**Hand-over after the visit: tabletop robot arm kit**

The customer is a specialist maker of construction kits that sells through hobby and school dealers. Its dealers ask for a motorized robot arm with a gripper, which the buyer builds from studless construction pieces and then plays with on a desk. They expect 5,000 kits a year.

What it has to do:
- Pick a 50 g object, 10 to 30 mm wide, off the table 250 mm from the arm's turning centre, lift it 100 mm and swing it 50° to either side.
- Run each movement from end to end within 10 s.
- Be worked by hand from behind, without programming, phone or computer.
- Keep its pose when the power goes off.
- Survive being driven against its stops or held back by a child.

Limits:
- Arm ahead and fully stretched: 720 mm long and 190 mm wide at most. It stands loose on the desk.
- Mass up to 3.3 kg.
- 9 V and about 4.5 W, from cells that any shop sells, for an hour's running.
- Cells reachable only with a tool; EN 71-1 and EN 62115 apply.
- Dry rooms. Nobody will oil it.

It must join the pieces that buyers already own: holes at 8 mm pitch, 4.9 mm bore with 6.1 mm counterbores, and cross axles of 4.8 mm over 1.84 mm ribs. Dealers sell on building time, so they want at least 2,000 pieces, put together by hand without glue.

Factory cost should stay below 150 dollars without cells.

The maker has a toolroom, moulding, machining, sheet-metal and assembly departments. Its suppliers cover castings, extrusions, rubber, springs, fasteners, turned parts, wood, printing and electronics.

---

**Five movements from one motor**

Picking, lifting and swinging need a slew, a shoulder, an elbow, a wrist and a gripper. The hardest case is the arm at full stretch, with its tips 370 mm from the turning centre. I allow 140, 60 and 90 g for the three links, the last with its gripper. They act 80, 178 and 265 mm from the shoulder, and the payload at 354 mm. That makes 63 kg mm, or 0.62 N m. The elbow sees 0.22 N m in the same pose and the wrist 0.12 N m.

The obvious layout has a motor at each joint. Three 42 g motors on the links would add about 0.22 N m at the shoulder, and the kit would need five motors, a control unit and cables through every joint. The cost aim and the wish for hand control both speak against it. I use one 9 V gear motor, which gives 65 N mm at 270 rpm and 0.5 A, in a fixed box behind the arm. Five dog clutches in front of it each give forward, off and reverse. Four have levers on top of the box; the slew's has a rocker in the side wall. O-rings rubbing on the axles hold the levers where they are put.

The clutch gears have 16 teeth of module 1, so the stations stand 16 mm apart and mesh with each other in a row. A driving ring slides 3.3 mm each way. Its 2 mm dogs clear the gears by 1.3 mm in neutral.

Children will block the arm, so the motor's pinion is driven through four springy acetal arms in a notched drum. They are 4.9 mm wide and click round at about 90 N mm, above the running torque.

**Through the turning centre**

Putting motor and cells in the turret would avoid taking drives across the slew, but the levers would swing away from the operator. I keep the box fixed. Four drives therefore pass up the centre: one axle and three nested sleeves, with 1.3 mm walls and 0.1 mm radial clearance. The middle sleeve is acetal between two of PA6, so that unlike plastics rub. Each sleeve is split, and its halves meet in two opposite claws with 136° of free play, against 130° of slew. If a claw already bears when the turret turns, it drags the idle train behind it; the screws at the far end keep the joints still.

A turntable alone would take the stretched arm's 0.68 N m on a flange 24 mm from the centre, or 28 N at its edge. A toothed ring on eight rollers at 80 mm brings that to about 8.5 N, so the turntable only centres the turret and holds it down. The lower ring has a sunk track, because the rollers turn in fixed bearings and would rub on that ring if they touched it. Six rollers lie near its rim and may still slide; I estimate 0.13 N m for that, out of the 1.2 N m available.

A worm on an 8-tooth wheel, then 12 teeth on the ring's 140, gives 93:1 and 17°/s.

**Lifting without a brake**

A worm wheel of 24 teeth on the shoulder axle would see 0.62 N m / 12 mm = 52 N on a tooth 3.6 mm wide. That is about 43 MPa in normal use, and more when the clutch clicks. A screw actuator pulling on the link has a lever of 48 mm at its shortest, so 13 N is enough. Two actuators lie 32 mm apart on one cross axle, either side of the gear that drives it. Their 1.5 mm lead turns 270 rpm into about 7°/s.

Elbow, wrist and gripper share one smaller actuator with a 0.8 mm lead and 26 mm of stroke: one set of moulds, used three times. After the losses of gears and screws I expect 1.0, 0.55 and 0.45 N m at shoulder, elbow and wrist. The gripper's slider gets 11 N, which leaves 1.6 N at each jaw tip just before it shuts. With a friction of 0.3 the two tips hold 1.0 N, against the object's 0.5 N.

**Many pieces, few moulds**

About 2,500 pieces at 5,000 kits a year means over twelve million mouldings. To stay near the cost aim, turret and box are stacked from straight beams in eight lengths, not from large special shells. Beams, frames and panels are ABS, stiff and coloured right through. Pins and axles are acetal, which snaps and slides well. Most gears are PA6, while the worm and the slew pinion are acetal.

Moulding sets the shapes. Two core pins meet in the middle of each beam's hole, so it is 4.9 mm there and widens outward with 0.6° of draft. Pockets between the holes avoid thick lumps. Frames need slides for their edge holes. Panels are hollow behind a 1.4 mm skin.

The lead screws are steel, headed and thread-rolled. Their nuts are tapped in the acetal rods.

**Cells, wires, building**

A 9 V block cannot give 0.5 A for an hour, so six AA cells lie in two layers of three, in a box of 88 x 56 x 32 mm. Coil springs press them on stamped contacts: 2.0 N/mm x 2.7 mm = 5.4 N. Each lid has two screws. A small board carries the reversing switch, a resettable fuse (not in the model yet) and the motor's socket. One lead runs to the motor inside the rear box, and no cable enters the arm.

The buyer pins the floor and lower ring, sets the gearbox on them, fits sleeves and turntable, and closes the box. Then come the turret's core, the arm, the tower and, last, the shoulder actuators. For new cells the lead is unplugged and the battery box pulls off two pins to the rear.

**Check against the brief**

- Payload 50 g: to be tested; the estimated torques suffice (0.62 of 1.0, 0.22 of 0.55 and 0.12 of 0.45 N m).
- Width of object: met, the jaws open from 0 to 37 mm, for 10 to 30 mm.
- Pick at 250 mm: met; the tips reach the table from about 190 to 283 mm. At the lowest pose the wrist cannot swing inward, as its pivot is 147 mm up and the tips reach 157 mm from it. The operator lifts the shoulder about 5°, swings the wrist in and lowers the arm again.
- Lift 100 mm: met, about 115 mm by the elbow alone when it picks at 250 mm.
- Swing: met, 65° each way against 50°.
- Time: met, the slowest movement is the slew with 130 / 17 = 7.6 s of the 10 s. Two levers thrown together share the motor.
- Hand control: met, by eye; there are no sensors.
- Holding the pose: to be tested. The worm's lead angle is 7° and the small screws' 6°, under a friction angle of 8.5°. The large screws are near 9° and rely on flank, collar and gear friction as well. If they slip, their lead must come down to 1 mm; the 41 mm of travel then takes 9.1 s.
- Blocking: to be tested, with the slew pinion's wear on the ABS ring. With the turret against the box, 1.7 N m / 70 mm puts 24 N on a pinion tooth, about 39 MPa at its root. That assumes that friction leaves a fifth of the clutch's 90 N mm x 93; if it leaves a quarter, the root sees 49 MPa. Moist PA6 yields at about 45 MPa, so the pinion is acetal, which yields at about 65 MPa. Clutch arms 6.5 mm wide would click at about 120 N mm and could bring the root to those 65 MPa, so they are 4.9 mm wide. The worm's 8-tooth wheel is PA6 and takes 24 x 6 / 4 = 36 N; its root stress has yet to be worked out. A hand pushing the tips sideways bypasses the clutch, and about 8 N brings the pinion to 65 MPa, so the slew needs a slip between worm and ring.
- Size: met, about 650 x 168 mm of 720 x 190 mm, with the loop of the motor's lead behind the box.
- Standing loose: met. Slewed 65° and stretched, the centre of mass lies about 30 mm off the middle, and the skids reach 50 mm.
- Mass: met, about 2.9 kg of 3.3 kg by estimate.
- Supply: met, 9 V x 0.5 A = 4.5 W. An hour's running: to be tested; 1.5 Ah would give three.
- Cells behind screws: missed. Both screws of a lid stand near one long edge. The other, 50 mm away, gives way at about 3 x 2.2 GPa x 7.3 mm⁴ / (50 mm)³ = 0.4 N/mm, so fingers can bend it up. It needs hooks or screws there. EN 71-1 and EN 62115: to be tested.
- Dry running: plastic on plastic, and steel screws in acetal nuts; wear to be tested.
- Fit with owned pieces: met, the holes and axles have the given sizes. The push fits are only 0.03 to 0.09 mm tight and have to be tried with owned pieces.
- At least 2,000 pieces, without glue: met, about 2,500.
- Cost: not costed; mouldings, bought parts and packing have to be priced against the 150 dollars before release. The single motor, the repeated beams and the shared small actuator serve it.

design.py (build123d, millimetres) builds the pieces and their assembly, and ends with product, the parts list, where each made piece names the folder of its shop programs. Its other words: bodies: what moves as one, the first standing still; joins: how the copies of a body hold; joints: a tree, each at 0 in the pose drawn; loops: pins that close a linkage; couples: gears, screws, belts and cables; followers: pushed along until they touch; springs: their two ends; cables: drawn only; order: each copy with the way it comes from, and how far; show: about six seconds of the product at work; yearly: how many are made in a year; spec: the ratings, loads, sizes and flows of such a product; drives: what moves each axis; tools: tool points with their payload. Part 1 of 3:

FILE: design.py
"""Motorized robot arm of studless construction pieces: sizes, pieces, building steps, product."""
import math
from collections import defaultdict
from contextlib import contextmanager
from dataclasses import dataclass
from functools import cache
from types import SimpleNamespace

from build123d import *


# The system's standard faces: pin hole, cross axle, pin
PITCH = 8.0
BEAM_W, BEAM_T = 7.4, 7.8
HALF_T = 3.8  # what takes half a hole's room
HOLE_D, CBORE_D, CBORE_DEPTH = 4.9, 6.1, 0.8
SEAT = BEAM_T / 2 - CBORE_DEPTH  # from a hole's middle to the floor of its counterbore
AXLE_D, AXLE_RIB = 4.8, 1.84
GRIP, FLAT_GRIP = 0.03, 0.09  # how much smaller than its mate a hole is that grips, and a cross hole across its two flats
PIN_D, PIN_BORE, PIN_SLOT_L = 4.8, 3.0, 6.5
PIN_SLOT = {1: 1.1, 2: 1.6}  # its width, by the holes that a pin's end passes
COLLAR_D, COLLAR_T = 5.9, 1.6
LIP_D, LIP_W, LIP_L, LIP_BACK = 5.5, 2.6, 0.75, 0.25
HUB_D, BUSH_WAIST, JOURNAL_D = 7.2, 6.4, 4.7
DRAFT = 0.6
SLOPE = math.tan(math.radians(DRAFT))
POCKET, POCKET_DEPTH = [(0.2, 1.4), (1.0, 2.7)], 1.5  # half of it; the hourglass has no waist
SKIN, LIP_ROOM = 1.4, 2.78  # a panel's face, and how near it comes to the middle of an edge hole

# Gears, module 1
PRESSURE, ADDENDUM, DEDENDUM, BACKLASH = 20, 0.9, 1.2, 0.2
FACE, WEB = 3.6, 1.6
BEVEL_TEETH, BEVEL_D = 12, 12.0
BEVEL_FRONT, BEVEL_BACK = 4.1, 7.9  # from the point where the axes cross
CLAW_ANGLE, CLAW_H = 50, 1.4  # the single claw where a drive crosses a joint
WORM_TIP_D, WORM_ROOT_D, WORM_HUB_D, WORM_L, WORM_CREST = 9.6, 6.2, 6.6, 3 * math.pi, 0.85

# Slewing ring and turntable
RING_TEETH, RING_SHIFT, RING_R = 140, 0.5, 10 * PITCH
RING_FACE, TRACK_DEPTH = 5.4, 0.5
ROLLER_D = 8.1
TABLE_D, TABLE_BORE, TABLE_FLANGE, TABLE_STEP = 88, 40, 48, 2.6
SLEEVE_TEETH, SLEEVE_WALL, SLEEVE_PLAY = 21, 1.3, 0.2
SLEEVE_L = (20, 16, 12)  # from the claws to the gear's middle, innermost first
SLEEVE_CLAW_ANGLE, SLEEVE_CLAW_H = 22, (0.7, 1.4, 1.4)  # a claw's width, and how far it reaches into the other half
PINION_L, PINION_LEVEL = 4.9, 2.9  # the slew pinion's length, and its teeth's height in pitches
BRACKET_EYE, BRACKET_T, BRACKET_RELIEF = (4 * PITCH, 2 * PITCH), 3.2, (14.6, 1.2)  # the pinion's upper bearing

# Gearbox
DRIVE_RING_D, DRIVE_RING_L, GROOVE_D, GROOVE_W = 15, 17.6, 9.6, 3.3
DOG_R, DOG_H, DOG_ANGLE = (4.1, 5.3), 2.0, 25
SPLINE_AF, FINGER_D, FINGER_ARM = 6.0, 3.0, 17.5
SHIFT = 2 * PITCH - BEAM_T / 2 - DRIVE_RING_L / 2  # a ring's travel each way
DRUM_D, DRUM_DEPTH, DRUM_FLOOR, NOTCHES, NOTCH_R = 20.8, 7.4, 1.4, 18, (8.7, 9.4)
SPRING_R, SPRING_T, SPRING_W = 7.6, 1.1, 4.9  # the arms of the slip hub
CLICK_D, CLICK_R, CLICK_ANGLE = 2.0, 8.25, 80
LEVER_EYE_D, O_RING_D, O_RING_CORD, GLAND_D, GLAND_DEPTH = 8.0, 4.5, 1.0, 6.4, 1.2  # the axle squeezes the cord by a fifth
CATCH_GLAND_DEPTH = 2.4  # it keeps its O-ring when the catch shifts along the axle
STOP_EAR = (4.9, 5.4)  # the rocker's stops: their distance from its post, and their reach

# Large actuator, along x from its pivot
BIG_D, BIG_TAIL_END, BIG_NOSE, BIG_JOINT_D = 15, 36, 83, 12
BIG_ROD_D, BIG_SHUT, BIG_STROKE, BIG_HEAD, CHEEK_BOSS = 6.4, 92, 43.5, 8.8, 11
BIG_THREAD, BIG_LEAD, SCREW_WIRE, BIG_NUT, BIG_BORE = 4, 1.5, 3.0, 12, 4.4
SCREW_FROM, SCREW_COLLAR, SCREW_TO, BIG_ROD_FROM, PLATE_T = 15.5, 22, 85, 32, 1.6
TONGUE_W, TONGUE_BARB, BARB_L, SLIT = 4, 0.45, 1.5, 1.0

# Small actuator, along x from its pivot
SMALL_D, SMALL_NOSE, SMALL_SHUT, SMALL_STROKE = 7.8, 43.5, 48, 26
SMALL_ROD_D, SMALL_BOSS_D, YOKE, FORK_HOLES = 4.8, 8, 8.5, (0, 6.6)
SMALL_THREAD, SMALL_LEAD, SMALL_WIRE, SMALL_NUT, SMALL_TIP = 3, 0.8, 2.5, 6, 45.1
SMALL_ROD_FROM, SMALL_BORE, SMALL_MOUTH, SMALL_SHANK, SMALL_FLANGE = 13.1, 5.8, 6.8, 8.7, (11.6, 12.8)
CLIP_W, CLIP_T, CLIP_BRIDGE, NECK_D = 9, 1.4, 1.1, 4.4

# Jaw: short leg, slanted middle, long leg
JAW_SHORT, JAW_MIDDLE, JAW_LONG, JAW_BEND = 2, 2 * math.sqrt(2), 6, 45

# Battery box and motor
BOX_L, BOX_W, BOX_H = 87.8, 55.8, 32
BOX_WALL, LID_T, LID_LESS, SEPTUM = 1.4, 1.0, 0.3, 1.0
BOX_PINS, LID_SCREWS_X, CUP_D, CUP_DEPTH = 3 * PITCH, 12, 6.8, 2
LID_SCREW_D, LID_SCREW_L, LID_SCREW_HEAD, PILOT_D = 2.2, 8, (4.2, 1.8), 1.75
CELL_D, CELL_L, CELL_PITCH = 14.3, 50.3, 14.5  # IEC LR6, which is 49.2 to 50.5 long
STRIP_T, BUTTON_D, BUTTON_H, WIRE_HOLE = 0.3, 2.8, 0.5, 1.5
CONTACT_BACK, CONTACT_H, CONTACT_REACH, CONTACT_NOTCH = 2, 14.1, 10.5, (1.3, 3)
COIL_D, COIL_WIRE, COIL_TURNS = 5, 0.5, 3.5  # the spring at each cell's minus end; its active turns
COIL_FREE, COIL_FITTED = 7.2, 4.5  # its length as coiled, and as the cell squeezes it
BOARD_W, BOARD_H, BOARD_T, BOARD_Y = 27, 29.4, 1.6, 17.4
SWITCH_SIZE, SWITCH_AT, SWITCH_TRAVEL, KNOB = (16, 7, 6), (0, 5), 3, 3
SOCKET_SIZE, SOCKET_AT, LAMP_AT = (7.4, 5.8, 7), (0, -8), (0, 12.6)
WIRE_PADS = [(8, -3.5), (8, -10.5)]
MOTOR_L, MOTOR_W, MOTOR_H = 55.8, 23.6, 31.6

# ---------------------------------------------------------------- features that many pieces share

@cache
def pin_hole():
    """The standard hole along z, counterbored at both ends; two core pins meet in its middle."""
    bore, mouth = HOLE_D / 2 + SEAT * SLOPE, CBORE_D / 2 + 2 * SLOPE
    half = [(bore, SEAT), (CBORE_D / 2, SEAT), (mouth, PITCH / 2), (0, PITCH / 2)]
    with BuildPart() as tool:
        with BuildSketch(Plane.XZ):
            Polygon(*[(r, -z) for r, z in half[::-1]], (HOLE_D / 2, 0), *half, align=None)
        revolve(axis=Axis.Z)
    return tool.part


@cache
def side_hole():
    """The standard hole as one slide forms it from +z; the pin's lip opens behind the wall."""
    with BuildPart() as tool:
        Cylinder(HOLE_D / 2, PITCH)
        with Locations((0, 0, SEAT)):
            Cylinder(CBORE_D / 2, PITCH / 2, align=(Align.CENTER, Align.CENTER, Align.MIN))
    return tool.part


@cache
def waist_pocket():
    """The two halves of the hourglass pocket between two holes, sunk in the +z face."""
    with BuildPart() as tool:
        with BuildSketch(Plane.XY.offset(-PITCH / 2)):
            with PolarLocations(0, 2):
                Polygon(*POCKET, *[(-x, y) for x, y in POCKET[::-1]], align=None)
        extrude(amount=POCKET_DEPTH + (PITCH - BEAM_T) / 2, taper=1)
        mirror(about=Plane.XY, mode=Mode.REPLACE)
    return tool.part


@cache
def cross(less=0.0):
    """The cross axle's section."""
    with BuildSketch() as section:
        Rectangle(AXLE_D + 1, AXLE_RIB - less)
        Rectangle(AXLE_RIB - less, AXLE_D + 1)
        Circle((AXLE_D - less) / 2, mode=Mode.INTERSECT)
    return section.sketch


@cache
def cross_hole():
    """Two flats press on the tips of one rib, so that a hole at its largest still grips."""
    with BuildSketch() as section:
        add(cross(GRIP))
        Rectangle(AXLE_D - FLAT_GRIP, PITCH, mode=Mode.INTERSECT)
    return section.sketch


@cache
def axle_hole(length=PITCH, flare=0.0):
    with BuildPart() as tool:
        if flare:
            with BuildSketch(Plane.XY.offset(-length / 2)):
                add(scale(cross_hole(), 1 + length * flare, mode=Mode.PRIVATE))
            with BuildSketch():
                add(cross_hole())
            loft(ruled=True)
            mirror(about=Plane.XY)
        else:
            extrude(cross_hole(), amount=length / 2, both=True)
    return tool.part


def turned(profile, axis=Axis.Z):
    """A solid of revolution from (radius, place along the axis) points, about z or x."""
    with BuildPart() as body:
        with BuildSketch(Plane.XZ):
            Polygon(*(profile if axis == Axis.Z else [(x, r) for r, x in profile]), align=None)
        revolve(axis=axis)
    return body.part


def sector(inner, outer, angle, z0, z1):
    """A claw: part of a ring, centred on +x."""
    with BuildPart() as claw:
        with BuildSketch(Plane.XZ.rotated((0, 0, -angle / 2))):
            Polygon((inner, z0), (outer, z0), (outer, z1), (inner, z1), align=None)
        revolve(axis=Axis.Z, revolution_arc=angle)
    return claw.part


# ---------------------------------------------------------------- beams, frames and panels

def row(count, start=(0, 0), step=(1, 0)):
    return [(start[0] + n * step[0], start[1] + n * step[1]) for n in range(count)]


def flat_beam(legs, axle_holes=(), slot=None):
    """A beam through rows of holes (in pitches) in the x-y plane."""
    legs = [[Vector(p) * PITCH for p in leg] for leg in legs]
    keyed = [Vector(p) * PITCH for p in axle_holes]
    places = {(round(p.X, 4), round(p.Y, 4)) for leg in legs for p in leg if all((p - k).length > 1 for k in keyed)}
    with BuildPart() as beam:
        for leg in legs:
            with BuildSketch():
                SlotCenterPoint(tuple((leg[0] + leg[-1]) / 2)[:2], tuple(leg[-1])[:2], BEAM_W)
            extrude(amount=BEAM_T / 2, both=True, taper=DRAFT)
        with Locations(*places):
            add(pin_hole(), mode=Mode.SUBTRACT)
        for at, leg in ((k, leg) for k in keyed for leg in legs if min((p - k).length for p in leg) < 1):
            with Locations(Plane(at, x_dir=leg[-1] - leg[0])):
                add(axle_hole(PITCH, 0.004), mode=Mode.SUBTRACT)
        between = [Plane((a + b) / 2, x_dir=b - a, z_dir=(0, 0, side)) for leg in legs for a, b in zip(leg, leg[1:]) for side in (1, -1) if (b - a).length < PITCH + 1]
        with Locations(*between):
            add(waist_pocket(), mode=Mode.SUBTRACT)
        if slot:
            a, b = (Vector(p) * PITCH for p in slot)
            with BuildSketch(Plane((a + b) / 2, x_dir=b - a)):
                SlotOverall((b - a).length - PITCH - 1, HOLE_D)
            extrude(amount=PITCH / 2, both=True, taper=-DRAFT, mode=Mode.SUBTRACT)
    return beam.part


def polar(start, length, degrees):
    return (start[0] + length * math.cos(math.radians(degrees)), start[1] + length * math.sin(math.radians(degrees)))


JAW_KNUCKLE = (JAW_SHORT, 0)
JAW_KNEE = polar(JAW_KNUCKLE, JAW_MIDDLE, JAW_BEND)
JAW_TIP = polar(JAW_KNEE, JAW_LONG, 2 * JAW_BEND)
LEGS = {
    **{f"beam_{n}": [row(n)] for n in (2, 3, 5, 7, 9, 11, 13, 15)},
    "crank_beam": [row(2)],
    "l_beam_2x4": [row(4), row(2, step=(0, 1))],
    "l_beam_3x5": [row(5), row(3, step=(0, 1))],
    "t_beam": [row(3), row(3, (0, -1), (0, 1))],
    "jaw_beam": [row(JAW_SHORT + 1), [JAW_KNUCKLE, JAW_KNEE], row(JAW_LONG + 1, JAW_KNEE, (0, 1))],
}


def make_beam(holes):
    return flat_beam(LEGS[f"beam_{holes}"])


def make_crank_beam():
    return flat_beam(LEGS["crank_beam"], axle_holes=[(0, 0)])


def make_l_beam_2x4():
    return flat_beam(LEGS["l_beam_2x4"])


def make_l_beam_3x5():
    return flat_beam(LEGS["l_beam_3x5"])


def make_t_beam():
    return flat_beam(LEGS["t_beam"])


def make_jaw_beam():
    return flat_beam(LEGS["jaw_beam"], axle_holes=[(0, 0), JAW_TIP], slot=(JAW_KNUCKLE, JAW_KNEE))


# Holes in pitches: those through the face, and those in the edges with the way that they look
FRAME_FACE = [(x, y, 0) for x in (-3, -1, 1, 3) for y in (-2, 2)]
FRAME_EDGE = [((x, 2 * s, 0), (0, s, 0)) for x in (-2, 0, 2) for s in (1, -1)] + [((3 * s, y, 0), (s, 0, 0)) for y in (-1, 0, 1) for s in (1, -1)]


def panel_face(wide):
    return [(x, y, 0) for x in (-4, 4) for y in (-(wide // 2), wide // 2)]


def panel_edge(wide):
    side = wide // 2
    return [((x, side * s, 0), (0, s, 0)) for x in range(-3, 4) for s in (1, -1)] + [((5 * s, y, 0), (s, 0, 0)) for y in range(-side, side + 1) for s in (1, -1)]


def facing(at, way):
    """A plane at a hole, looking the hole's way, with its x along the edge."""
    return Plane(Vector(at) * PITCH, x_dir=Vector(0, 0, 1).cross(Vector(way)), z_dir=way)


def make_frame():
    with BuildPart() as frame:
        with BuildSketch():
            RectangleRounded(6 * PITCH + BEAM_W, 4 * PITCH + BEAM_W, BEAM_W / 2)
        extrude(amount=BEAM_T / 2, both=True, taper=DRAFT)
        with BuildSketch():  # the window, with a groove for the lips behind each row of edge holes
            Rectangle(6 * PITCH - BEAM_W, 4 * PITCH - BEAM_W)
            Rectangle(6 * PITCH - 2 * SEAT, 2 * PITCH + CBORE_D)
            with GridLocations(2 * PITCH, 0, 3, 1):
                Rectangle(CBORE_D, 4 * PITCH - 2 * SEAT)
        extrude(amount=PITCH / 2, both=True, taper=-DRAFT, mode=Mode.SUBTRACT)
        with Locations(*[Vector(p) * PITCH for p in FRAME_FACE]):
            add(pin_hole(), mode=Mode.SUBTRACT)
        with Locations(*[facing(*hole) for hole in FRAME_EDGE]):
            add(side_hole(), mode=Mode.SUBTRACT)
        with Locations(*[Vector(at) * PITCH + Vector(0, 0, side * BEAM_T / 2) for at, _ in FRAME_EDGE for side in (1, -1)]):
            Box(4.2, 4.2, 0.8, mode=Mode.SUBTRACT)
    return frame.part


def panel_room(wide):
    """The hollow back of a flat panel."""
    side = wide // 2 * PITCH
    with BuildPart() as room:
        with BuildSketch(Plane.XY.offset(-PITCH / 2)):
            Rectangle(2 * (5 * PITCH - SEAT), 2 * (side - SEAT))
            with GridLocations(8 * PITCH, 2 * side, 2, 2):
                Rectangle(6.4, BEAM_W + 0.8, mode=Mode.SUBTRACT)
            with GridLocations(2 * (5 * PITCH - SEAT - 0.55), 2 * side, 2, 2):
                Rectangle(1.1, PITCH + 1)
        extrude(amount=PITCH / 2 + LIP_ROOM)
        draft(room.faces().filter_by(Axis.Z, reverse=True), Plane.XY.offset(-PITCH / 2), DRAFT)
        with BuildSketch(Plane.XY.offset(BEAM_W / 2 - SKIN)):  # the face is thinner over the pins' lips
            Rectangle(2 * (5 * PITCH - SEAT - 1.2), 2 * (side - SEAT - 1.2))
        extrude(amount=SKIN, taper=-DRAFT, mode=Mode.SUBTRACT)
    return room.part


def make_panel(wide):
    side, end = wide // 2 * PITCH, 5 * PITCH
    with BuildPart() as corners:  # what rounds the ends of the four rails
        for plane, length, out in ((Plane.XZ, 6 * PITCH, side), (Plane.YZ, 2 * side, end - BEAM_T / 2)):
            with BuildSketch(plane.offset(out)):
                Rectangle(length + PITCH, PITCH)
                SlotCenterToCenter(length, BEAM_W, mode=Mode.SUBTRACT)
                Rectangle(length, PITCH, mode=Mode.SUBTRACT)
            extrude(amount=PITCH)
        mirror(about=Plane.XZ)
        mirror(about=Plane.YZ)
    with BuildPart() as panel:
        for x, length, width in [(0, 2 * end, 2 * side), (0, 6 * PITCH + BEAM_T - 0.2, 2 * side + BEAM_T), *[(s * end, BEAM_T - 0.2, 2 * side + BEAM_T - 0.2) for s in (1, -1)]]:
            with BuildSketch(Plane((x, 0, 0))):
                Rectangle(length, width)
            extrude(amount=BEAM_W / 2, taper=DRAFT)
        mirror(about=Plane.XY)
        add(corners.part, mode=Mode.SUBTRACT)
        with Locations(*[Vector(p) * PITCH for p in panel_face(wide)]):
            add(turned([(0, -BEAM_W / 2), (BEAM_W / 2 - 0.05, -BEAM_W / 2), (BEAM_W / 2, 0), (BEAM_W / 2 - 0.05, BEAM_W / 2), (0, BEAM_W / 2)]))
            add(pin_hole(), mode=Mode.SUBTRACT)
        add(panel_room(wide), mode=Mode.SUBTRACT)
        holes = panel_edge(wide)
        with Locations(*[facing(*hole) for hole in holes]):
            add(side_hole(), mode=Mode.SUBTRACT)
        between = [((Vector(a) + Vector(b)) / 2, way) for a, way in holes for b, other in holes if way == other and b > a and math.dist(a, b) == 1]
        with Locations(*[facing(at, way) for at, way in between if at != Vector(0.5, wide // 2)]):  # one is the gate's land
            add(waist_pocket(), mode=Mode.SUBTRACT)
        with BuildSketch(Plane.YZ):  # the fine lines along the face
            with Locations(*[(y, BEAM_W / 2) for y in ((-PITCH, PITCH) if wide == 5 else (0,))]):
                Rectangle(0.35, 0.35, rotation=45)
        extrude(amount=4 * PITCH, both=True, mode=Mode.SUBTRACT)
    return panel.part


# Shells: x along, y up, z outward. The foot rail is at y = z = 0, the top row two holes up and one back.
SHELL_BACK, SHELL_TOP, SHELL_FOOT = -PITCH - BEAM_T / 2, 2 * PITCH + BEAM_W / 2, -BEAM_W / 2
CREASE, SHELL_RIDGE = 5.3, -5.5
SHELLS = {  # outline, radius of the recesses, x of the top row's holes
    "curved_panel": ([(-43.9, SHELL_FOOT), (43.9, SHELL_FOOT), (43.9, SHELL_TOP), (-43.9, SHELL_TOP)], 3.3, (-32, -24, -16, 16, 24, 32)),
    "corner_panel": ([(-27.9, SHELL_FOOT), (27.9, SHELL_FOOT), (27.9, SHELL_TOP), (-27.9, SHELL_TOP)], 3.15, (-16, 16)),
    "box_fairing": ([(-37, SHELL_FOOT), (37, SHELL_FOOT), (34, CREASE), (21, SHELL_TOP), (-21, SHELL_TOP), (-34, CREASE)], 3.15, (-12, 12)),
    "arm_fairing": ([(-53, SHELL_FOOT), (41, SHELL_FOOT), (35, CREASE), (22, SHELL_TOP), (-18, SHELL_TOP), (-38, 14), (-49, CREASE)], 3.85, (-12, 12)),
}
RECESS_WALL = 1.1
SHELL_EDGE = {"curved_panel": (), "corner_panel": (-2, -1, 0, 1, 2), "box_fairing": (-1.5, -0.5, 0.5, 1.5), "arm_fairing": (-2.5, -1.5, -0.5, 0.5, 1.5, 2.5)}
CURVED_FACE = (-3, -1, 1, 3)


def shell_section(kind, inset=0.0):
    """All that lies behind the outer face, or behind the skin."""
    top, face, far = SHELL_TOP + 1, BEAM_W / 2 - inset, -3 * PITCH
    with BuildSketch(Plane.YZ) as section:
        with BuildLine():
            if "panel" in kind:
                ThreePointArc((CREASE - 3, face), (13.5 - inset / 2, face - 3.3 + inset * 0.15), (top - 1.5 * inset, -9.5))
                Polyline((top - 1.5 * inset, -9.5), (top - 1.6 * inset, far), (-PITCH, far), (-PITCH, face), (CREASE - 3, face))
            else:
                Polyline((CREASE - inset / 3, face), (top + 2, SHELL_RIDGE - 2 - inset * 1.3), (top + 2, far), (-PITCH, far), (-PITCH, face), close=True)
        make_face()
    return section.sketch


def recesses(kind, more=0.0):
    """Where the face is sunk to the top row of holes."""
    _, radius, top_row = SHELLS[kind]
    with BuildSketch() as sunk:
        if kind == "curved_panel":
            with GridLocations(6 * PITCH, 0, 2, 1):
                with Locations((0, 2 * PITCH + 3)):
                    RectangleRounded(2 * (PITCH + radius + more), 2 * (radius + 3 + more), radius - 0.5 + more)
        else:
            with Locations(*[(x, 2 * PITCH) for x in top_row]):
                Circle(radius + more)
    return sunk.sketch


def shell_room(kind):
    """What the core forms behind a shell: all but skin, end walls, foot rail and bosses."""
    half, edge = SHELLS[kind][0][1][0] - 2 if "panel" in kind else 8 * PITCH, SHELL_EDGE[kind]
    with BuildPart() as room:
        with BuildSketch(Plane.XY.offset(SHELL_BACK - 0.1)):
            Polygon((-half, -PITCH), (half, -PITCH), (half, 3 * PITCH), (-half, 3 * PITCH), align=None)
        extrude(amount=2 * PITCH, taper=1)
        extrude(shell_section(kind, SKIN + 0.2), amount=9 * PITCH, both=True, mode=Mode.INTERSECT)
        if edge:  # the foot rail, with room behind it for the lips of its pins
            with BuildSketch(Plane.XY.offset(-BEAM_W / 2)):
                with Locations((0, SEAT - 0.1)):
                    Rectangle(2 * edge[-1] * PITCH + BEAM_W, 2 * PITCH, align=(Align.CENTER, Align.MAX))
            extrude(amount=PITCH, taper=-DRAFT, mode=Mode.SUBTRACT)
            with BuildSketch(Plane.XY):
                with Locations(*[(x * PITCH, SEAT + 0.6) for x in edge]):
                    Rectangle(CBORE_D, 1.3)
            extrude(amount=LIP_ROOM, taper=DRAFT)
        else:
            with BuildSketch(Plane.XY.offset(-BEAM_T / 2)):
                with Locations(*[(x * PITCH, -2) for x in CURVED_FACE]):
                    SlotCenterToCenter(4, PITCH, rotation=90)
            extrude(amount=PITCH, taper=-DRAFT, mode=Mode.SUBTRACT)
        with BuildSketch(Plane.XY.offset(SHELL_BACK - 0.2)):
            add(recesses(kind, RECESS_WALL))
            if kind == "curved_panel":  # the blocks of its end holes
                with Locations((-5 * PITCH, 2 * PITCH + 3), (5 * PITCH, 2 * PITCH + 3)):
                    Rectangle(2 * PITCH, BEAM_W + 5.4)
        extrude(amount=2 * PITCH, taper=-DRAFT, mode=Mode.SUBTRACT)
        if kind == "curved_panel":  # room for the lips of the pins in its ends
            with BuildSketch(Plane.XY.offset(SHELL_BACK - 0.1)):
                with Locations(*[(side * (5 * PITCH - SEAT - 0.5), 2 * PITCH - 2) for side in (1, -1)]):
                    Rectangle(1.15, CBORE_D + 3.7)
            extrude(amount=6.9, taper=DRAFT)
    return room.part


def shell(kind):
    outline, _, top_row = SHELLS[kind]
    with BuildPart() as piece:
        with BuildSketch(Plane.XY.offset(SHELL_BACK)):
            Polygon(*outline, align=None)
        extrude(amount=2 * PITCH, taper=DRAFT)
        extrude(shell_section(kind), amount=9 * PITCH, both=True, mode=Mode.INTERSECT)
        add(shell_room(kind), mode=Mode.SUBTRACT)
        with Locations(*[(x, 2 * PITCH, -PITCH) for x in top_row]):
            add(pin_hole(), mode=Mode.SUBTRACT)
        with BuildSketch(Plane.XY.offset(-PITCH + BEAM_T / 2 - 0.4)):
            add(recesses(kind))
        extrude(amount=PITCH + 1, taper=-DRAFT, mode=Mode.SUBTRACT)
        if kind == "curved_panel":
            with Locations(*[(x * PITCH, 0) for x in CURVED_FACE]):
                add(pin_hole(), mode=Mode.SUBTRACT)
            with Locations(*[facing((5 * s, 2, -1), (s, 0, 0)) for s in (1, -1)]):
                add(side_hole(), mode=Mode.SUBTRACT)
        else:
            with Locations(*[facing((x, 0, 0), (0, -1, 0)) for x in SHELL_EDGE[kind]]):
                add(side_hole(), mode=Mode.SUBTRACT)
    return piece.part


def make_curved_panel():
    return shell("curved_panel")


def make_corner_panel():
    return shell("corner_panel")


def make_box_fairing():
    return shell("box_fairing")


def make_arm_fairing_near():
    return shell("arm_fairing")


def make_arm_fairing_far():
    with BuildPart() as piece:
        add(mirror(shell("arm_fairing"), Plane.YZ, mode=Mode.PRIVATE))
    return piece.part


NOSE_OUTLINE = [(-28, -5.5), (-24, -10.5), (-4, -10.5), (-3, -8.5), (11.5, -8.5), (11.5, -2), (8.5, 7.5), (-23.5, 1)]
NOSE_FACE = 5.0
NOSE_INSIDE = [(-25.6, -5.4), (-23.1, -8.7), (-6, -8.7), (-4.5, -6.7), (9.7, -6.7), (9.7, -2.2), (7.2, 5.4), (-22.5, -0.7)]


def nose_room():
    """Behind the small fairing's skin: all but its rim and its socket."""
    with BuildPart() as room:
        with BuildSketch(Plane.XY.offset(-PITCH / 2)):
            Polygon(*NOSE_INSIDE, align=None)
        extrude(amount=PITCH / 2 + NOSE_FACE - SKIN)
        draft(room.faces().filter_by(Axis.Z, reverse=True), Plane.XY.offset(-PITCH / 2), 1)
        with Locations((0, 0, -PITCH / 2)):
            Cone(HUB_D / 2 + 0.2, HUB_D / 2 + 0.45, PITCH + 2, align=(Align.CENTER, Align.CENTER, Align.MIN), mode=Mode.SUBTRACT)
    return room.part


def nose_socket():
    with BuildPart() as socket:
        with Locations((0, 0, PITCH / 2 - 0.1)):
            add(axle_hole(2 * PITCH, 0.004))
        split(bisect_by=Plane.XY.offset(PITCH / 2 - 0.1), keep=Keep.BOTTOM)
    return socket.part


def nose_fairing(mirrored):
    with BuildPart() as piece:
        with BuildSketch(Plane.XY.offset(-BEAM_T / 2)):
            Polygon(*NOSE_OUTLINE, align=None)
        extrude(amount=BEAM_T / 2 + NOSE_FACE)
        draft(piece.faces().filter_by(Axis.Z, reverse=True), Plane.XY.offset(-BEAM_T / 2), 1)
        chamfer(piece.faces().sort_by(Axis.Z)[-1].edges(), 0.6)
        add(nose_room(), mode=Mode.SUBTRACT)
        if mirrored:
            mirror(about=Plane.YZ, mode=Mode.REPLACE)
        add(nose_socket(), mode=Mode.SUBTRACT)
    return piece.part


def make_nose_fairing_near():
    return nose_fairing(False)


def make_nose_fairing_far():
    return nose_fairing(True)


# ---------------------------------------------------------------- pins, axles, bushes

def pin_end(holes=1):
    """A hollow, slotted pin end along +z from the middle of its collar, with two lips behind each hole that it passes."""
    seats, r = [(n + 0.5) * PITCH + SEAT + 0.05 for n in range(holes)], PIN_D / 2
    tip = seats[-1] + LIP_L
    with BuildPart() as end:
        for seat in seats:
            add(turned([(r - 0.3, seat), (r, seat), (LIP_D / 2, seat + LIP_BACK), (r, seat + LIP_L), (r - 0.3, seat + LIP_L)]))
        Box(PITCH, LIP_W, 2 * tip + 1, mode=Mode.INTERSECT)
        add(turned([(PIN_BORE / 2 - (holes - 1) * tip * SLOPE, 0), (COLLAR_D / 2, 0), (COLLAR_D / 2, COLLAR_T / 2), (r, COLLAR_T / 2), (r, tip), (PIN_BORE / 2, tip)]))
        with Locations((0, 0, tip)):
            Box(PIN_SLOT[holes], PITCH, 2 * (PIN_SLOT_L + (holes - 1) * PITCH), mode=Mode.SUBTRACT)
    return end.part


def make_pin(holes=1):
    with BuildPart() as pin:
        add(pin_end(holes))
        add(pin_end(), rotation=(180, 0, 0))
    return pin.part


def make_long_pin():
    return make_pin(2)


def make_axle_pin(holes=1):
    """The pin points to -z, the axle to +z."""
    with BuildPart() as pin:
        add(pin_end(), rotation=(180, 0, 0))
        with Locations((0, 0, -0.5)):
            Cylinder(COLLAR_D / 2 - 0.6, 1.0)
        extrude(cross(), amount=holes * PITCH - 0.1)
    return pin.part


def make_long_axle_pin():
    return make_axle_pin(2)


def make_eye_pin():
    """A pin toward -z, with an eye along y on top."""
    with BuildPart() as pin:
        Cylinder(BEAM_W / 2, BEAM_T, rotation=(90, 0, 0))
        with Locations((0, 0, -PITCH / 2)):
            Cylinder(COLLAR_D / 2, 2.5, align=(Align.CENTER, Align.CENTER, Align.MIN))
            add(pin_end(), rotation=(180, 0, 0))
        add(pin_hole(), rotation=(90, 0, 0), mode=Mode.SUBTRACT)
    return pin.part


def make_axle(holes):
    half = holes * PITCH / 2 - 0.1
    with BuildPart() as axle:
        extrude(cross(), amount=half, both=True)
        add(turned([(0, -half), (2.0, -half), (2.5, 0.5 - half), (2.5, half - 0.5), (2.0, half), (0, half)]), mode=Mode.INTERSECT)
    return axle.part


def spool(length, flange):
    """A bush along z: a waist between two flanges, with a cross hole."""
    half = [(BUSH_WAIST / 2, length / 2 - flange), (HUB_D / 2, length / 2 - flange), (HUB_D / 2, length / 2), (0, length / 2)]
    with BuildPart() as bush:
        add(turned([(r, -z) for r, z in half[::-1]] + half))
        add(axle_hole(length + 1), mode=Mode.SUBTRACT)
    return bush.part


def make_bush():
    return spool(BEAM_T, 1.2)


def make_half_bush():
    return spool(HALF_T, 1.0)


def make_joiner():
    return spool(2 * PITCH - 0.2, 2.0)


def make_claw_bush():
    with BuildPart() as bush:
        Cylinder(HUB_D / 2, HALF_T)
        add(sector(HOLE_D / 2 + 0.1, HUB_D / 2, CLAW_ANGLE, 0, HALF_T / 2 + CLAW_H), rotation=(0, 0, 45))
        add(axle_hole(), mode=Mode.SUBTRACT)
    return bush.part


def make_line_connector():
    """An eye along y between two axle sockets along z."""
    with BuildPart() as connector:
        Cylinder(BEAM_W / 2, BEAM_T, rotation=(90, 0, 0))
        Cylinder(BUSH_WAIST / 2 + 0.1, 3 * PITCH - 0.2)
        add(pin_hole(), rotation=(90, 0, 0), mode=Mode.SUBTRACT)
        with Locations((0, 0, PITCH), (0, 0, -PITCH)):
            add(axle_hole(), mode=Mode.SUBTRACT)
    return connector.part


def make_roller():
    with BuildPart() as roller:
        Cylinder(ROLLER_D / 2, BEAM_T)
        chamfer(roller.edges().filter_by(GeomType.CIRCLE), 0.8)
        add(axle_hole(), mode=Mode.SUBTRACT)
    return roller.part


# ---------------------------------------------------------------- gears

def flank(teeth, addendum=ADDENDUM):
    """(radius, half angle of the tooth) at the root, and at three points of the involute."""
    pitch, angle = teeth / 2, math.radians(PRESSURE)
    base = pitch * math.cos(angle)
    involute = lambda a: math.tan(a) - a
    half = lambda r: (math.pi / 2 - BACKLASH) / teeth + involute(angle) - involute(math.acos(min(base / r, 1)))
    points = [(r, half(r)) for r in (base, (base + pitch + addendum) / 2, pitch + addendum)]
    root = pitch - DEDENDUM
    return [(root, points[0][1] * (base / root if teeth < 14 else 1)), *points]  # a small pinion's teeth keep their thickness down to the root


def toothed(teeth, points):
    """A wheel's outline, with a tooth on +x."""
    at = lambda n, p, side: polar((0, 0), p[0], 360 * n / teeth + side * math.degrees(p[1]))
    with BuildSketch() as outline:
        with BuildLine():
            for n in range(teeth):
                rise, fall = [at(n, p, -1) for p in points], [at(n, p, 1) for p in points[::-1]]
                Line(*rise[:2])
                ThreePointArc(*rise[1:])
                Line(rise[-1], fall[0])
                ThreePointArc(*fall[:3])
                Polyline(*fall[2:], at(n + 1, points[0], -1))
        make_face()
    return outline.sketch


def wheel(teeth):
    """Teeth, rim and web of a spur gear, without its hub."""
    rim = teeth / 2 - DEDENDUM - 1.2
    with BuildPart() as body:
        extrude(toothed(teeth, flank(teeth, 0.8 if teeth == 8 else ADDENDUM)), amount=FACE / 2, both=True)
        if teeth >= 16:
            with Locations((0, 0, WEB / 2 + 1), (0, 0, -WEB / 2 - 1)):
                Cylinder(rim, 2, mode=Mode.SUBTRACT)
    return body.part


def make_gear(teeth):
    with BuildPart() as gear:
        add(wheel(teeth))
        if teeth == 8:
            extrude(toothed(teeth, flank(teeth, 0.8)), amount=BEAM_T / 2, both=True)
        elif teeth == 12:  # the slew pinion is flat under its bracket
            with Locations((0, 0, FACE / 2)):
                Cylinder(HUB_D / 2, PINION_L, align=(Align.CENTER, Align.CENTER, Align.MAX))
        else:
            Cylinder(HUB_D / 2, BEAM_T)
        if teeth >= 20:
            with PolarLocations((HUB_D + teeth - 2 * DEDENDUM - 2.4) / 4, 4, 45):
                Cylinder(teeth / 4 - 3.7, PITCH, mode=Mode.SUBTRACT)
        add(axle_hole(), mode=Mode.SUBTRACT)
    return gear.part


def make_idler_gear():
    with BuildPart() as gear:
        add(wheel(20))
        Cylinder(HUB_D / 2, BEAM_T)
        Cylinder(HOLE_D / 2, PITCH, mode=Mode.SUBTRACT)
    return gear.part


def make_claw_gear():
    """A free 16-tooth gear; a claw bush lies in its +z face and drives the one claw there."""
    with BuildPart() as gear:
        add(wheel(16))
        add(turned([(0, -BEAM_T / 2), (HUB_D / 2, -BEAM_T / 2), (HUB_D / 2, -2.3), (4.7, -2.3), (4.7, WEB / 2), (0, WEB / 2)]))
        Cylinder(HUB_D / 2 + 0.2, PITCH, align=(Align.CENTER, Align.CENTER, Align.MIN), mode=Mode.SUBTRACT)
        add(sector(1, HUB_D / 2 + 0.2, 360 - CLAW_ANGLE, -CLAW_H, 1), mode=Mode.SUBTRACT)
        Cylinder(HOLE_D / 2, PITCH, mode=Mode.SUBTRACT)
    return gear.part


def make_double_bevel_gear(teeth=20):
    """A wide spur gear whose teeth fall away to both faces."""
    tip, root = teeth / 2 + ADDENDUM, teeth / 2 - DEDENDUM
    half = [(tip + 0.1, FACE / 2 - 0.4), (root - 0.3, BEAM_T / 2), (root - 1.4, BEAM_T / 2), (root - 1.6, WEB / 2), (HUB_D / 2, WEB / 2), (HUB_D / 2, BEAM_T / 2), (0, BEAM_T / 2)]
    with BuildPart() as gear:
        extrude(toothed(teeth, flank(teeth)), amount=PITCH / 2, both=True)
        add(turned([(r, -z) for r, z in half[::-1]] + half), mode=Mode.INTERSECT)
        add(axle_hole(), mode=Mode.SUBTRACT)
    return gear.part


@cache
def bevel_teeth():
    """A mitre gear's body. The axes cross at the origin, and its back looks to -z."""
    cone, virtual = math.radians(45), BEVEL_TEETH * math.sqrt(2)
    depth = lambda r: BEVEL_TEETH / 2 - (r - virtual / 2) * math.sin(cone)
    with BuildPart() as body:
        for below in (BEVEL_BACK, BEVEL_FRONT):
            points = [(r * math.cos(cone) * below / depth(r), half / math.cos(cone)) for r, half in flank(virtual)]
            with BuildSketch(Plane.XY.offset(-below)):
                add(toothed(BEVEL_TEETH, points))
        loft(ruled=True)
        Cylinder(BEVEL_D / 2, 3 * PITCH, mode=Mode.INTERSECT)
    return body.part


def make_bevel_gear():
    with BuildPart() as gear:
        add(bevel_teeth())
        add(axle_hole(3 * PITCH), mode=Mode.SUBTRACT)
    return gear.part


def make_free_bevel_gear():
    """It runs free on an axle; a claw bush behind it drives the one claw in its back."""
    with BuildPart() as gear:
        add(bevel_teeth())
        add(sector(1, HUB_D / 2 + 0.2, 360 - CLAW_ANGLE, -PITCH, CLAW_H - BEVEL_BACK), mode=Mode.SUBTRACT)
        Cylinder(HOLE_D / 2, 3 * PITCH, mode=Mode.SUBTRACT)
    return gear.part


def make_pivot_gear():
    """A free 20-tooth gear with a mitre gear on its +z face."""
    with BuildPart() as gear:
        add(wheel(20))
        with Locations((0, 0, -BEAM_T / 2)):
            Cylinder(HUB_D / 2, BEAM_T / 2, align=(Align.CENTER, Align.CENTER, Align.MIN))
        with Locations((0, 0, PITCH)):
            add(bevel_teeth())
        Cylinder(HOLE_D / 2, 2 * PITCH, mode=Mode.SUBTRACT)
    return gear.part


def make_clutch_gear():
    """A free 16-tooth gear with a drum on its +z face, whose ribs a driving ring catches."""
    with BuildPart() as gear:
        extrude(toothed(16, flank(16)), amount=FACE / 2, both=True)
        add(turned([(HOLE_D / 2, -BEAM_T / 2), (HUB_D / 2, -BEAM_T / 2), (HUB_D / 2, 0), (6.6, 0), (6.6, BEAM_T / 2), (HOLE_D / 2, BEAM_T / 2)]))
        with PolarLocations(0, 4):
            add(sector(HUB_D / 2, DOG_R[1] + 0.2, 90 - DOG_ANGLE, BEAM_T / 2 - DOG_H - 0.2, PITCH), mode=Mode.SUBTRACT)
        Cylinder(HOLE_D / 2, 2 * PITCH, mode=Mode.SUBTRACT)
    return gear.part


def make_slip_gear():
    """The motor's pinion. It runs free on the axle, and the slip hub drives it by the notches in its drum."""
    floor, rim = BEAM_T / 2, BEAM_T / 2 + DRUM_DEPTH
    with BuildPart() as gear:
        with BuildSketch(Plane.XY.offset(-FACE / 2)):
            add(toothed(16, flank(16)))
        extrude(amount=FACE / 2 + floor)
        Cylinder(HUB_D / 2, BEAM_T)
        add(turned([(0, floor - DRUM_FLOOR), (DRUM_D / 2, floor - DRUM_FLOOR), (DRUM_D / 2, floor), (DRUM_D / 2 - PITCH * SLOPE, rim), (0, rim)]))
        with BuildSketch(Plane.XY.offset(floor)):
            Polygon(*[polar((0, 0), NOTCH_R[1 - n % 2], 180 * n / NOTCHES) for n in range(2 * NOTCHES)], align=None)
        extrude(amount=PITCH, mode=Mode.SUBTRACT)
        Cylinder(HOLE_D / 2, PITCH, mode=Mode.SUBTRACT)
    return gear.part


def make_slip_hub():
    """Four springy arms click over the drum's notches when a drive is blocked, at about 0.09 N m."""
    with BuildPart() as hub:
        with BuildSketch():
            Circle(SPRING_R + SPRING_T / 2)
            Circle(SPRING_R - SPRING_T / 2, mode=Mode.SUBTRACT)
            with Locations(*[polar((0, 0), CLICK_R, spoke + side * CLICK_ANGLE) for spoke in (0, 180) for side in (1, -1)]):
                Circle(CLICK_D / 2)
            Rectangle(1.4, DRUM_D, mode=Mode.SUBTRACT)
            Rectangle(2 * SPRING_R, 2 * SPRING_T)
        extrude(amount=SPRING_W / 2, both=True)
        Cylinder(HUB_D / 2, BEAM_T)
        add(axle_hole(), mode=Mode.SUBTRACT)
    return hub.part


def make_worm():  # one start, right hand
    tip, root = WORM_TIP_D / 2, WORM_ROOT_D / 2
    crest, run = 180 * WORM_CREST / math.pi, 360 * (tip - root) * math.tan(math.radians(PRESSURE)) / math.pi  # degrees: half the crest, one flank
    with BuildSketch(Plane.XY.offset(-WORM_L / 2)) as section:
        with BuildLine():
            ThreePointArc(*[polar((0, 0), tip, a) for a in (-crest, 0, crest)])
            ThreePointArc(*[polar((0, 0), root, a) for a in (crest + run, 180, -crest - run)])
            for side in (1, -1):
                Spline(*[polar((0, 0), tip - (tip - root) * n / 4, side * (crest + run * n / 4)) for n in range(5)])
        make_face()
    with BuildPart() as worm:
        with Locations(*[(0, 0, n * math.pi) for n in range(3)]):
            add(Solid.extrude_linear_with_rotation(section.sketch.face(), (0, 0, 0), (0, 0, math.pi), 360))
        with BuildSketch(Plane.XY.offset(WORM_L / 2), Plane.YX.offset(WORM_L / 2)):
            Circle(WORM_HUB_D / 2)
        extrude(amount=PITCH - 0.1 - WORM_L / 2)
        add(axle_hole(2 * PITCH), mode=Mode.SUBTRACT)
    return worm.part


def sleeve_bore(n):
    return AXLE_D + SLEEVE_PLAY + n * (2 * SLEEVE_WALL + SLEEVE_PLAY)


def sleeve_core(n):
    bore = sleeve_bore(n) / 2
    return turned([(0, -PITCH), *[(bore + z * SLOPE, z) for z in (-PITCH, 4 * PITCH)], (0, 4 * PITCH)])


def make_sleeve(n):  # half of a sleeve round the slew axis, with its claws at z = 0
    """Two opposite claws pass the torque without pressing it on the sleeve inside."""
    length, bore, claw = SLEEVE_L[n], sleeve_bore(n) / 2, SLEEVE_CLAW_H[n]
    end = length + (BEAM_T if n == 0 else HALF_T) / 2
    with BuildPart() as sleeve:
        add(turned([(0, -claw), *[(bore + SLEEVE_WALL + z * SLOPE, z) for z in (-claw, end)], (0, end)]))
        with BuildSketch(Plane.XY.offset(length)):  # narrow teeth, which stay clear of the next sleeve's wheel
            add(toothed(SLEEVE_TEETH, flank(SLEEVE_TEETH)))
        extrude(amount=WEB / 2, both=True)
        with Locations((0, 0, length)):
            Cylinder(bore + SLEEVE_WALL + 0.8, HALF_T)
        add(sleeve_core(n), mode=Mode.SUBTRACT)
        with PolarLocations(0, 2, 90):
            add(sector(1, PITCH + 2, 180 - SLEEVE_CLAW_ANGLE, -PITCH, claw + 0.1), mode=Mode.SUBTRACT)
    return sleeve.part


# ---------------------------------------------------------------- slewing ring and turntable

RING_HOLES = [(9, 4), (8, 6), (7, 7), (6, 8), (4, 9)]
RING_INNER, RING_OUTER = RING_TEETH / 2 + RING_SHIFT + DEDENDUM, RING_R + BEAM_W / 2


def ring_room():
    """A quarter is cored from above, between its laps and bosses."""
    with BuildPart() as room:
        with BuildSketch():
            with Locations((PITCH - 2, PITCH - 2)):
                Rectangle(RING_OUTER, RING_OUTER, align=Align.MIN)
        extrude(amount=PITCH / 2, taper=-DRAFT)
        add(turned([(RING_INNER + 2.5, 0.1), (RING_OUTER - 2.3, 0.1), (RING_OUTER - 2.2, PITCH / 2), (RING_INNER + 2.4, PITCH / 2)]), mode=Mode.INTERSECT)
        with BuildSketch():
            with Locations(*[Vector(p) * PITCH for p in RING_HOLES]):
                Circle(PITCH / 2)
        extrude(amount=PITCH, taper=DRAFT, mode=Mode.SUBTRACT)
    return room.part


def make_ring_quarter():
    """From +x to +y; its ends lap, the lower half at +x and the upper half at +y."""
    top, lean = BEAM_T / 2, BEAM_T / 2 * SLOPE
    tip = RING_TEETH / 2 + RING_SHIFT - ADDENDUM
    half = lambda r: (math.pi / 2 - BACKLASH - 0.1) / 2 + (r - RING_TEETH / 2 - RING_SHIFT) * math.tan(math.radians(PRESSURE))
    with BuildPart() as ring:
        with BuildSketch(Plane.XZ):  # the top has a sunk track, so that the rollers touch the upper ring only
            Polygon((RING_INNER, 0), (RING_INNER + 0.3, -top), (RING_OUTER - lean, -top), (RING_OUTER, 0), (RING_OUTER - lean, top), (RING_OUTER - 1.2, top),
                    (RING_OUTER - 1.5, top - TRACK_DEPTH), (RING_INNER + 1.8, top - TRACK_DEPTH), (RING_INNER + 1.5, top), (RING_INNER + 0.3, top), align=None)
        revolve(axis=Axis.Z, revolution_arc=90)
        with BuildSketch():
            with PolarLocations(0, RING_TEETH // 4, 180 / RING_TEETH, 90):
                Polygon((tip, -half(tip)), (RING_INNER + 0.4, -half(RING_INNER + 0.4)), (RING_INNER + 0.4, half(RING_INNER + 0.4)), (tip, half(tip)), align=None)
        extrude(amount=RING_FACE / 2, both=True, taper=DRAFT)
        for end, lap in ((Plane((RING_R, 0, 0), x_dir=(1, 0, 0), z_dir=(0, 0, 1)), 1), (Plane((0, RING_R, 0), x_dir=(0, 1, 0), z_dir=(0, 0, -1)), -1)):
            with BuildSketch(end):
                with Locations((1, 0)):
                    Rectangle(PITCH + 2, PITCH)
            extrude(amount=PITCH / 2, taper=-1, mode=Mode.SUBTRACT)
            with Locations(end):
                add(turned([(0, 0), (BEAM_W / 2 - 0.05, 0), (BEAM_W / 2 - 0.1, -top), (0, -top)]))
                add(pin_hole(), mode=Mode.SUBTRACT)
        with Locations(*[Vector(p) * PITCH for p in RING_HOLES]):
            add(pin_hole(), mode=Mode.SUBTRACT)
        add(ring_room(), mode=Mode.SUBTRACT)
    return ring.part


TABLE_HOLES = [(5, 0), (0, 5), (-5, 0), (0, -5)] + [(a * x, b * y) for x, y in ((3, 4), (4, 3)) for a in (1, -1) for b in (1, -1)]
HUB_HOLES = [(2, 0), (0, 2), (-2, 0), (0, -2)]


def make_turntable_ring():
    top, step, web = BEAM_T / 2, BEAM_T / 2 - TABLE_STEP - 0.1, 1.4
    bore, flange, rim = TABLE_BORE / 2 + 0.12, TABLE_FLANGE / 2 + 0.2, TABLE_D / 2
    with BuildPart() as ring:
        add(turned([(bore + 0.05, -top), (bore + 2.5, -top), (bore + 2.6, -web), (rim - 2.1, -web), (rim - 2, -top), (rim - 0.05, -top), (rim, 0), (rim - 0.05, top), (rim - 2, top), (rim - 2.1, web),
                    (flange + 1.9, web), (flange + 1.8, top), (flange + 0.05, top), (flange, step), (bore + 0.02, step), (bore, 0)]))
        with BuildSketch():
            with Locations(*[Vector(p) * PITCH for p in TABLE_HOLES]):
                Circle(PITCH / 2 - 0.1)
        extrude(amount=top, both=True, taper=DRAFT)
        with Locations(*[Vector(p) * PITCH for p in TABLE_HOLES]):
            add(pin_hole(), mode=Mode.SUBTRACT)
    return ring.part

def make_turntable_hub():  # its flange holds the turret down
    top, step, bore = BEAM_T / 2, BEAM_T / 2 - TABLE_STEP, sleeve_bore(3) / 2 + 0.05
    with BuildPart() as hub:
        add(turned([(bore + 0.07, -top), (TABLE_BORE / 2 - 0.07, -top), (TABLE_BORE / 2, step), (TABLE_FLANGE / 2, step), (TABLE_FLANGE / 2 - 0.05, top), (bore + 0.05, top), (bore, step)]))
        add(turned([(bore + 1.9, -PITCH / 2), (TABLE_BORE / 2 - 1.9, -PITCH / 2), (TABLE_BORE / 2 - 2, step - 0.1), (bore + 2, step - 0.1)]), mode=Mode.SUBTRACT)
        with BuildSketch(Plane.XY.offset(step)):
            with Locations(*[Vector(p) * PITCH for p in HUB_HOLES]):
                Circle(BEAM_W / 2)
        extrude(amount=-top - step, taper=DRAFT)
        with Locations(*[Vector(p) * PITCH for p in HUB_HOLES]):
            add(pin_hole(), mode=Mode.SUBTRACT)
    return hub.part


def pinion_room():
    """The underside of the bracket's arm is sunk for the pinion."""
    diameter, depth = BRACKET_RELIEF
    with BuildPart() as room:
        with Locations(BRACKET_EYE):
            Cylinder(diameter / 2, depth, align=(Align.CENTER, Align.CENTER, Align.MIN))
    return room.part


def make_pinion_bracket():
    """A beam of five holes with a flat arm, whose eye carries the top of the slew pinion's axle."""
    edge = polar(BRACKET_EYE, BEAM_W / 2, 0)
    with BuildPart() as bracket:
        add(make_beam(5))
        with BuildSketch():
            Polygon((2 * PITCH, 0), (edge[0] - 1, 0), edge, polar(BRACKET_EYE, BEAM_W / 2, 125), align=None)
            with Locations(BRACKET_EYE):
                Circle(BEAM_W / 2)
            SlotCenterPoint((2 * PITCH, 0), (4 * PITCH, 0), BEAM_W - 0.8, mode=Mode.SUBTRACT)
        extrude(amount=BRACKET_T, taper=DRAFT)
        add(pinion_room(), mode=Mode.SUBTRACT)
        with Locations(BRACKET_EYE):
            Cylinder(HOLE_D / 2, PITCH, mode=Mode.SUBTRACT)
    return bracket.part


# ---------------------------------------------------------------- gearbox

def spline(more=0.0):
    with BuildSketch() as section:
        Rectangle(SPLINE_AF + more, SPLINE_AF + more, rotation=45)
        Circle((BEAM_W + more) / 2, mode=Mode.INTERSECT)
    return section.sketch


def make_ring_sleeve():
    """It is keyed to the shaft, keeps the two clutch gears apart and carries the driving ring."""
    with BuildPart() as sleeve:
        extrude(spline(), amount=1.5 * PITCH - 0.1, both=True)
        add(axle_hole(3 * PITCH), mode=Mode.SUBTRACT)
    return sleeve.part


def make_driving_ring():
    half = [(GROOVE_D / 2, GROOVE_W / 2), (DRIVE_RING_D / 2, GROOVE_W / 2), (DRIVE_RING_D / 2, GROOVE_W / 2 + 1.6), (DOG_R[1] + 0.9, GROOVE_W / 2 + 1.6), (DOG_R[1] + 0.9, DRIVE_RING_L / 2), (0, DRIVE_RING_L / 2)]
    with BuildPart() as ring:
        add(turned([(r, -z) for r, z in half[::-1]] + half))
        with PolarLocations(0, 4):
            add(sector(*DOG_R, DOG_ANGLE, -DRIVE_RING_L / 2 - DOG_H, -DRIVE_RING_L / 2))
            add(sector(*DOG_R, DOG_ANGLE, DRIVE_RING_L / 2, DRIVE_RING_L / 2 + DOG_H))
        extrude(spline(0.2), amount=2 * PITCH, both=True, mode=Mode.SUBTRACT)
    return ring.part


LEVER_SOCKET = (3.5 * PITCH, 4.2 * PITCH)
O_RING_AT = (BEAM_T - GLAND_DEPTH) / 2  # from the middle of the rocker's eye
CATCH_O_RING_AT = O_RING_AT + GLAND_DEPTH - CATCH_GLAND_DEPTH  # and of a catch's eye, at its gland's floor


def make_o_ring():
    with BuildPart() as ring:
        Torus((O_RING_D + O_RING_CORD) / 2, O_RING_CORD / 2)
    return ring.part


def lever_bore(gland_depth):
    """Free on the axle, with the O-ring's gland at its +z end."""
    floor = BEAM_T / 2 - gland_depth
    return turned([(0, -PITCH / 2), (HOLE_D / 2, -PITCH / 2), (HOLE_D / 2, floor), (GLAND_D / 2, floor), (GLAND_D / 2, PITCH / 2), (0, PITCH / 2)])


def make_lever_catch():
    """Its eye along y turns on the lever axle, its finger below runs in a ring's groove, its socket above takes the rod."""
    with BuildPart() as catch:
        Cylinder(LEVER_EYE_D / 2, BEAM_T, rotation=(90, 0, 0))
        with BuildSketch(Plane.XZ):
            Polygon((0, -FINGER_ARM), (0.9, -FINGER_ARM), (3.3, 0), (1.9, LEVER_SOCKET[0]), (0, LEVER_SOCKET[0]), align=None)
            mirror(about=Plane.YZ)
            with Locations((0, -FINGER_ARM)):
                Circle(FINGER_D / 2)
        extrude(amount=2, both=True)
        with Locations((0, 0, LEVER_SOCKET[1])):
            Cylinder(HUB_D / 2, LEVER_SOCKET[1] - LEVER_SOCKET[0] + 1.5, align=(Align.CENTER, Align.CENTER, Align.MAX))
        with Locations((0, 0, LEVER_SOCKET[0] + PITCH / 2)):
            add(axle_hole(), mode=Mode.SUBTRACT)
        add(lever_bore(CATCH_GLAND_DEPTH), rotation=(-90, 0, 0), mode=Mode.SUBTRACT)
    return catch.part


def make_rocker():
    """Its eye along z turns on a post; two stubs along y take the finger pads, and a fork along x spans the slew's driving ring."""
    span, arm = DRIVE_RING_D / 2 + 0.5, 2 * PITCH
    with BuildPart() as rocker:
        Cylinder(LEVER_EYE_D / 2, BEAM_T)
        with BuildSketch(Plane.XZ):
            Polygon((2, -2), (5.5, -2), (5.5, -span - 2), (arm + 1.5, -span - 2), (arm + 1.5, -span), (7.8, -span), (7.8, span), (arm + 1.5, span), (arm + 1.5, span + 2), (5.5, span + 2), (5.5, 2), (2, 2), align=None)
        extrude(amount=FINGER_D / 2, both=True)
        with Locations((arm, 0, (span + 0.2 + GROOVE_D / 2 + 0.3) / 2), (arm, 0, -(span + 0.2 + GROOVE_D / 2 + 0.3) / 2)):
            Cylinder(FINGER_D / 2 - 0.02, span + 0.2 - GROOVE_D / 2 - 0.3)
        with Locations((STOP_EAR[0], 0, span)):
            Box(7.8 - STOP_EAR[0], 2 * STOP_EAR[1], 2, align=(Align.MIN, Align.CENTER, Align.MIN))
        add(turned([(0, -BEAM_T / 2), (COLLAR_D / 2 - 0.2, -BEAM_T / 2), (COLLAR_D / 2, 0), (COLLAR_D / 2 - 0.2, BEAM_T / 2), (0, BEAM_T / 2)]), rotation=(90, 0, 0))
        with BuildSketch(Plane.XZ):
            add(cross())
        extrude(amount=BEAM_W / 2 + BEAM_T, both=True)
        add(lever_bore(GLAND_DEPTH), rotation=(180, 0, 0), mode=Mode.SUBTRACT)
    return rocker.part


# ---------------------------------------------------------------- large actuator

BIG_LUG = [(3 * PITCH, -10), (4 * PITCH, -10)]
BIG_THRUST = SCREW_COLLAR + 1.6  # where the thrust plate begins
SPIGOT_FROM, SPIGOT_D = BIG_THRUST + PLATE_T, BIG_JOINT_D - 0.2
TONGUE_CATCH, BIG_GUIDE = SPIGOT_FROM + 2, BIG_ROD_FROM + BIG_STROKE + BARB_L  # where the barrel's barbs, and the rod's, catch


def make_actuator_tail():
    with BuildPart() as tail:
        add(turned([(HOLE_D / 2, 8.1), (4.4, 8.1), (4.6, 14), (BIG_D / 2, 22), (BIG_D / 2, BIG_TAIL_END), (BIG_JOINT_D / 2, BIG_TAIL_END), (BIG_JOINT_D / 2, BIG_THRUST),
                    (3.6, BIG_THRUST), (3.4, 14), (HOLE_D / 2, 14)], Axis.X))
        with BuildSketch(Plane.XZ):
            with Locations((3.5 * PITCH, BIG_LUG[0][1])):
                SlotCenterToCenter(PITCH, BEAM_W)
                with Locations((-2, 2)):
                    Rectangle(PITCH + 3, 3.4)
        extrude(amount=BEAM_T / 2, both=True, taper=DRAFT)
        with Locations(*[Plane.XZ.shift_origin((x, 0, z)) for x, z in BIG_LUG]):
            add(axle_hole(PITCH, 0.004), mode=Mode.SUBTRACT)
        with Locations((TONGUE_CATCH + 0.1, 0, 0)):  # a window for each of the barrel's barbs
            Box(2.4, BIG_D + 1, TONGUE_W + 0.4, align=(Align.MAX, Align.CENTER, Align.CENTER), mode=Mode.SUBTRACT)
    return tail.part


def make_actuator_barrel():
    """Its spigot holds the thrust plate down, and two barbed tongues in it snap into the tail."""
    spigot, barb, guide = SPIGOT_D / 2, BIG_JOINT_D / 2 + TONGUE_BARB, BIG_ROD_D / 2 + 0.1
    with BuildPart() as barrel:
        add(turned([(spigot - 0.5, SPIGOT_FROM), (spigot, SPIGOT_FROM), (barb, TONGUE_CATCH - 0.6), (barb, TONGUE_CATCH), (spigot - 0.5, TONGUE_CATCH)], Axis.X))
        Box(2 * BIG_NOSE, BIG_D, TONGUE_W, mode=Mode.INTERSECT)
        add(turned([(4.7, SPIGOT_FROM), (spigot, SPIGOT_FROM), (spigot, BIG_TAIL_END), (BIG_D / 2, BIG_TAIL_END + 0.3), (BIG_D / 2, BIG_NOSE - 3), (BIG_D / 2 - 1.2, BIG_NOSE),
                    (guide + 0.5, BIG_NOSE), (guide, BIG_NOSE - 0.5), (guide, BIG_GUIDE), (4.2, BIG_GUIDE)], Axis.X))
        with Locations(*[(0, 0, side * (TONGUE_W + SLIT) / 2) for side in (1, -1)]):
            Box(2 * BIG_TAIL_END - 0.4, BIG_D, SLIT, mode=Mode.SUBTRACT)
        with Locations(*[((BIG_TAIL_END + BIG_NOSE) / 2 + 1, side * BIG_D / 2, z) for side in (1, -1) for z in (-2, 2)]):  # the flutes along it
            Box(34, 1.6, 1.2, mode=Mode.SUBTRACT)
    return barrel.part


def make_thrust_plate():  # it takes the pull of the screw's collar
    with BuildPart() as plate:
        add(turned([(BIG_THREAD / 2 + 0.15, 0), (SPIGOT_D / 2, 0), (SPIGOT_D / 2, PLATE_T), (BIG_THREAD / 2 + 0.15, PLATE_T)], Axis.X))
    return plate.part


def make_actuator_input():
    """It is pressed on the screw's knurled shank."""
    seat = (SCREW_WIRE - GRIP) / 2
    with BuildPart() as coupling:
        add(turned([(0, PITCH), (JOURNAL_D / 2, PITCH), (JOURNAL_D / 2, 14.1), (3.2, 14.1), (3.2, SCREW_COLLAR), (seat, SCREW_COLLAR), (seat, SCREW_FROM - 0.3), (0, SCREW_FROM - 0.3)], Axis.X))
        with BuildSketch(Plane.YZ.offset(BEVEL_FRONT)):
            add(cross())
        extrude(amount=PITCH - BEVEL_FRONT)
    return coupling.part


SCREW_THREAD_FROM = SPIGOT_FROM + 1


def screw_outline(thread_d):
    r, collar = SCREW_WIRE / 2, SCREW_COLLAR + 1.5
    return [(0, SCREW_FROM), (r, SCREW_FROM), (r, SCREW_COLLAR), (3, SCREW_COLLAR), (3, collar), (r, collar), (r, SCREW_THREAD_FROM), (thread_d / 2, SCREW_THREAD_FROM), (thread_d / 2, SCREW_TO), (0, SCREW_TO)]


def make_actuator_screw():
    with BuildPart() as screw:
        add(turned(screw_outline(BIG_THREAD), Axis.X))
    return screw.part


BIG_ROD_END, SMALL_ROD_END = BIG_ROD_FROM - BIG_SHUT, SMALL_ROD_FROM - SMALL_SHUT


def screw_rod(diameter, end, barb, nut, nut_bore, bore, head=0):
    """A hollow rod along -x from the middle of its eye. The barbs on its slit nut snap in behind the guide and stop the stroke."""
    r = diameter / 2
    with BuildPart() as rod:
        add(turned([(0, end), (r, end), (r + barb, end + BARB_L - 0.3), (r + barb, end + BARB_L), (0, end + BARB_L)], Axis.X))
        Box(-2 * end, 2 * diameter, 0.6 * diameter, mode=Mode.INTERSECT)
        add(turned([(0, end), (r, end), (r, -2), (0, -2)], Axis.X))
        Cylinder(BEAM_W / 2, BEAM_T)
        if head:
            add(turned([(0, -head), (BEAM_W / 2 - 0.1, -head), (BEAM_W / 2 - 0.1, 0), (0, 0)], Axis.X))
        add(axle_hole(), mode=Mode.SUBTRACT)
        add(turned([(0, end), (nut_bore / 2, end), (nut_bore / 2, end + nut), (bore / 2, end + nut), (bore / 2, PITCH), (0, PITCH)], Axis.X), mode=Mode.SUBTRACT)
        with Locations((end, 0, 0)):
            Box(2 * (nut + 5), SLIT, PITCH, mode=Mode.SUBTRACT)
    return rod.part


def make_actuator_rod(nut_bore=BIG_THREAD):
    """Its head stops on the barrel's nose."""
    return screw_rod(BIG_ROD_D, BIG_ROD_END, 0.5, BIG_NUT, nut_bore, BIG_BORE, BIG_HEAD)
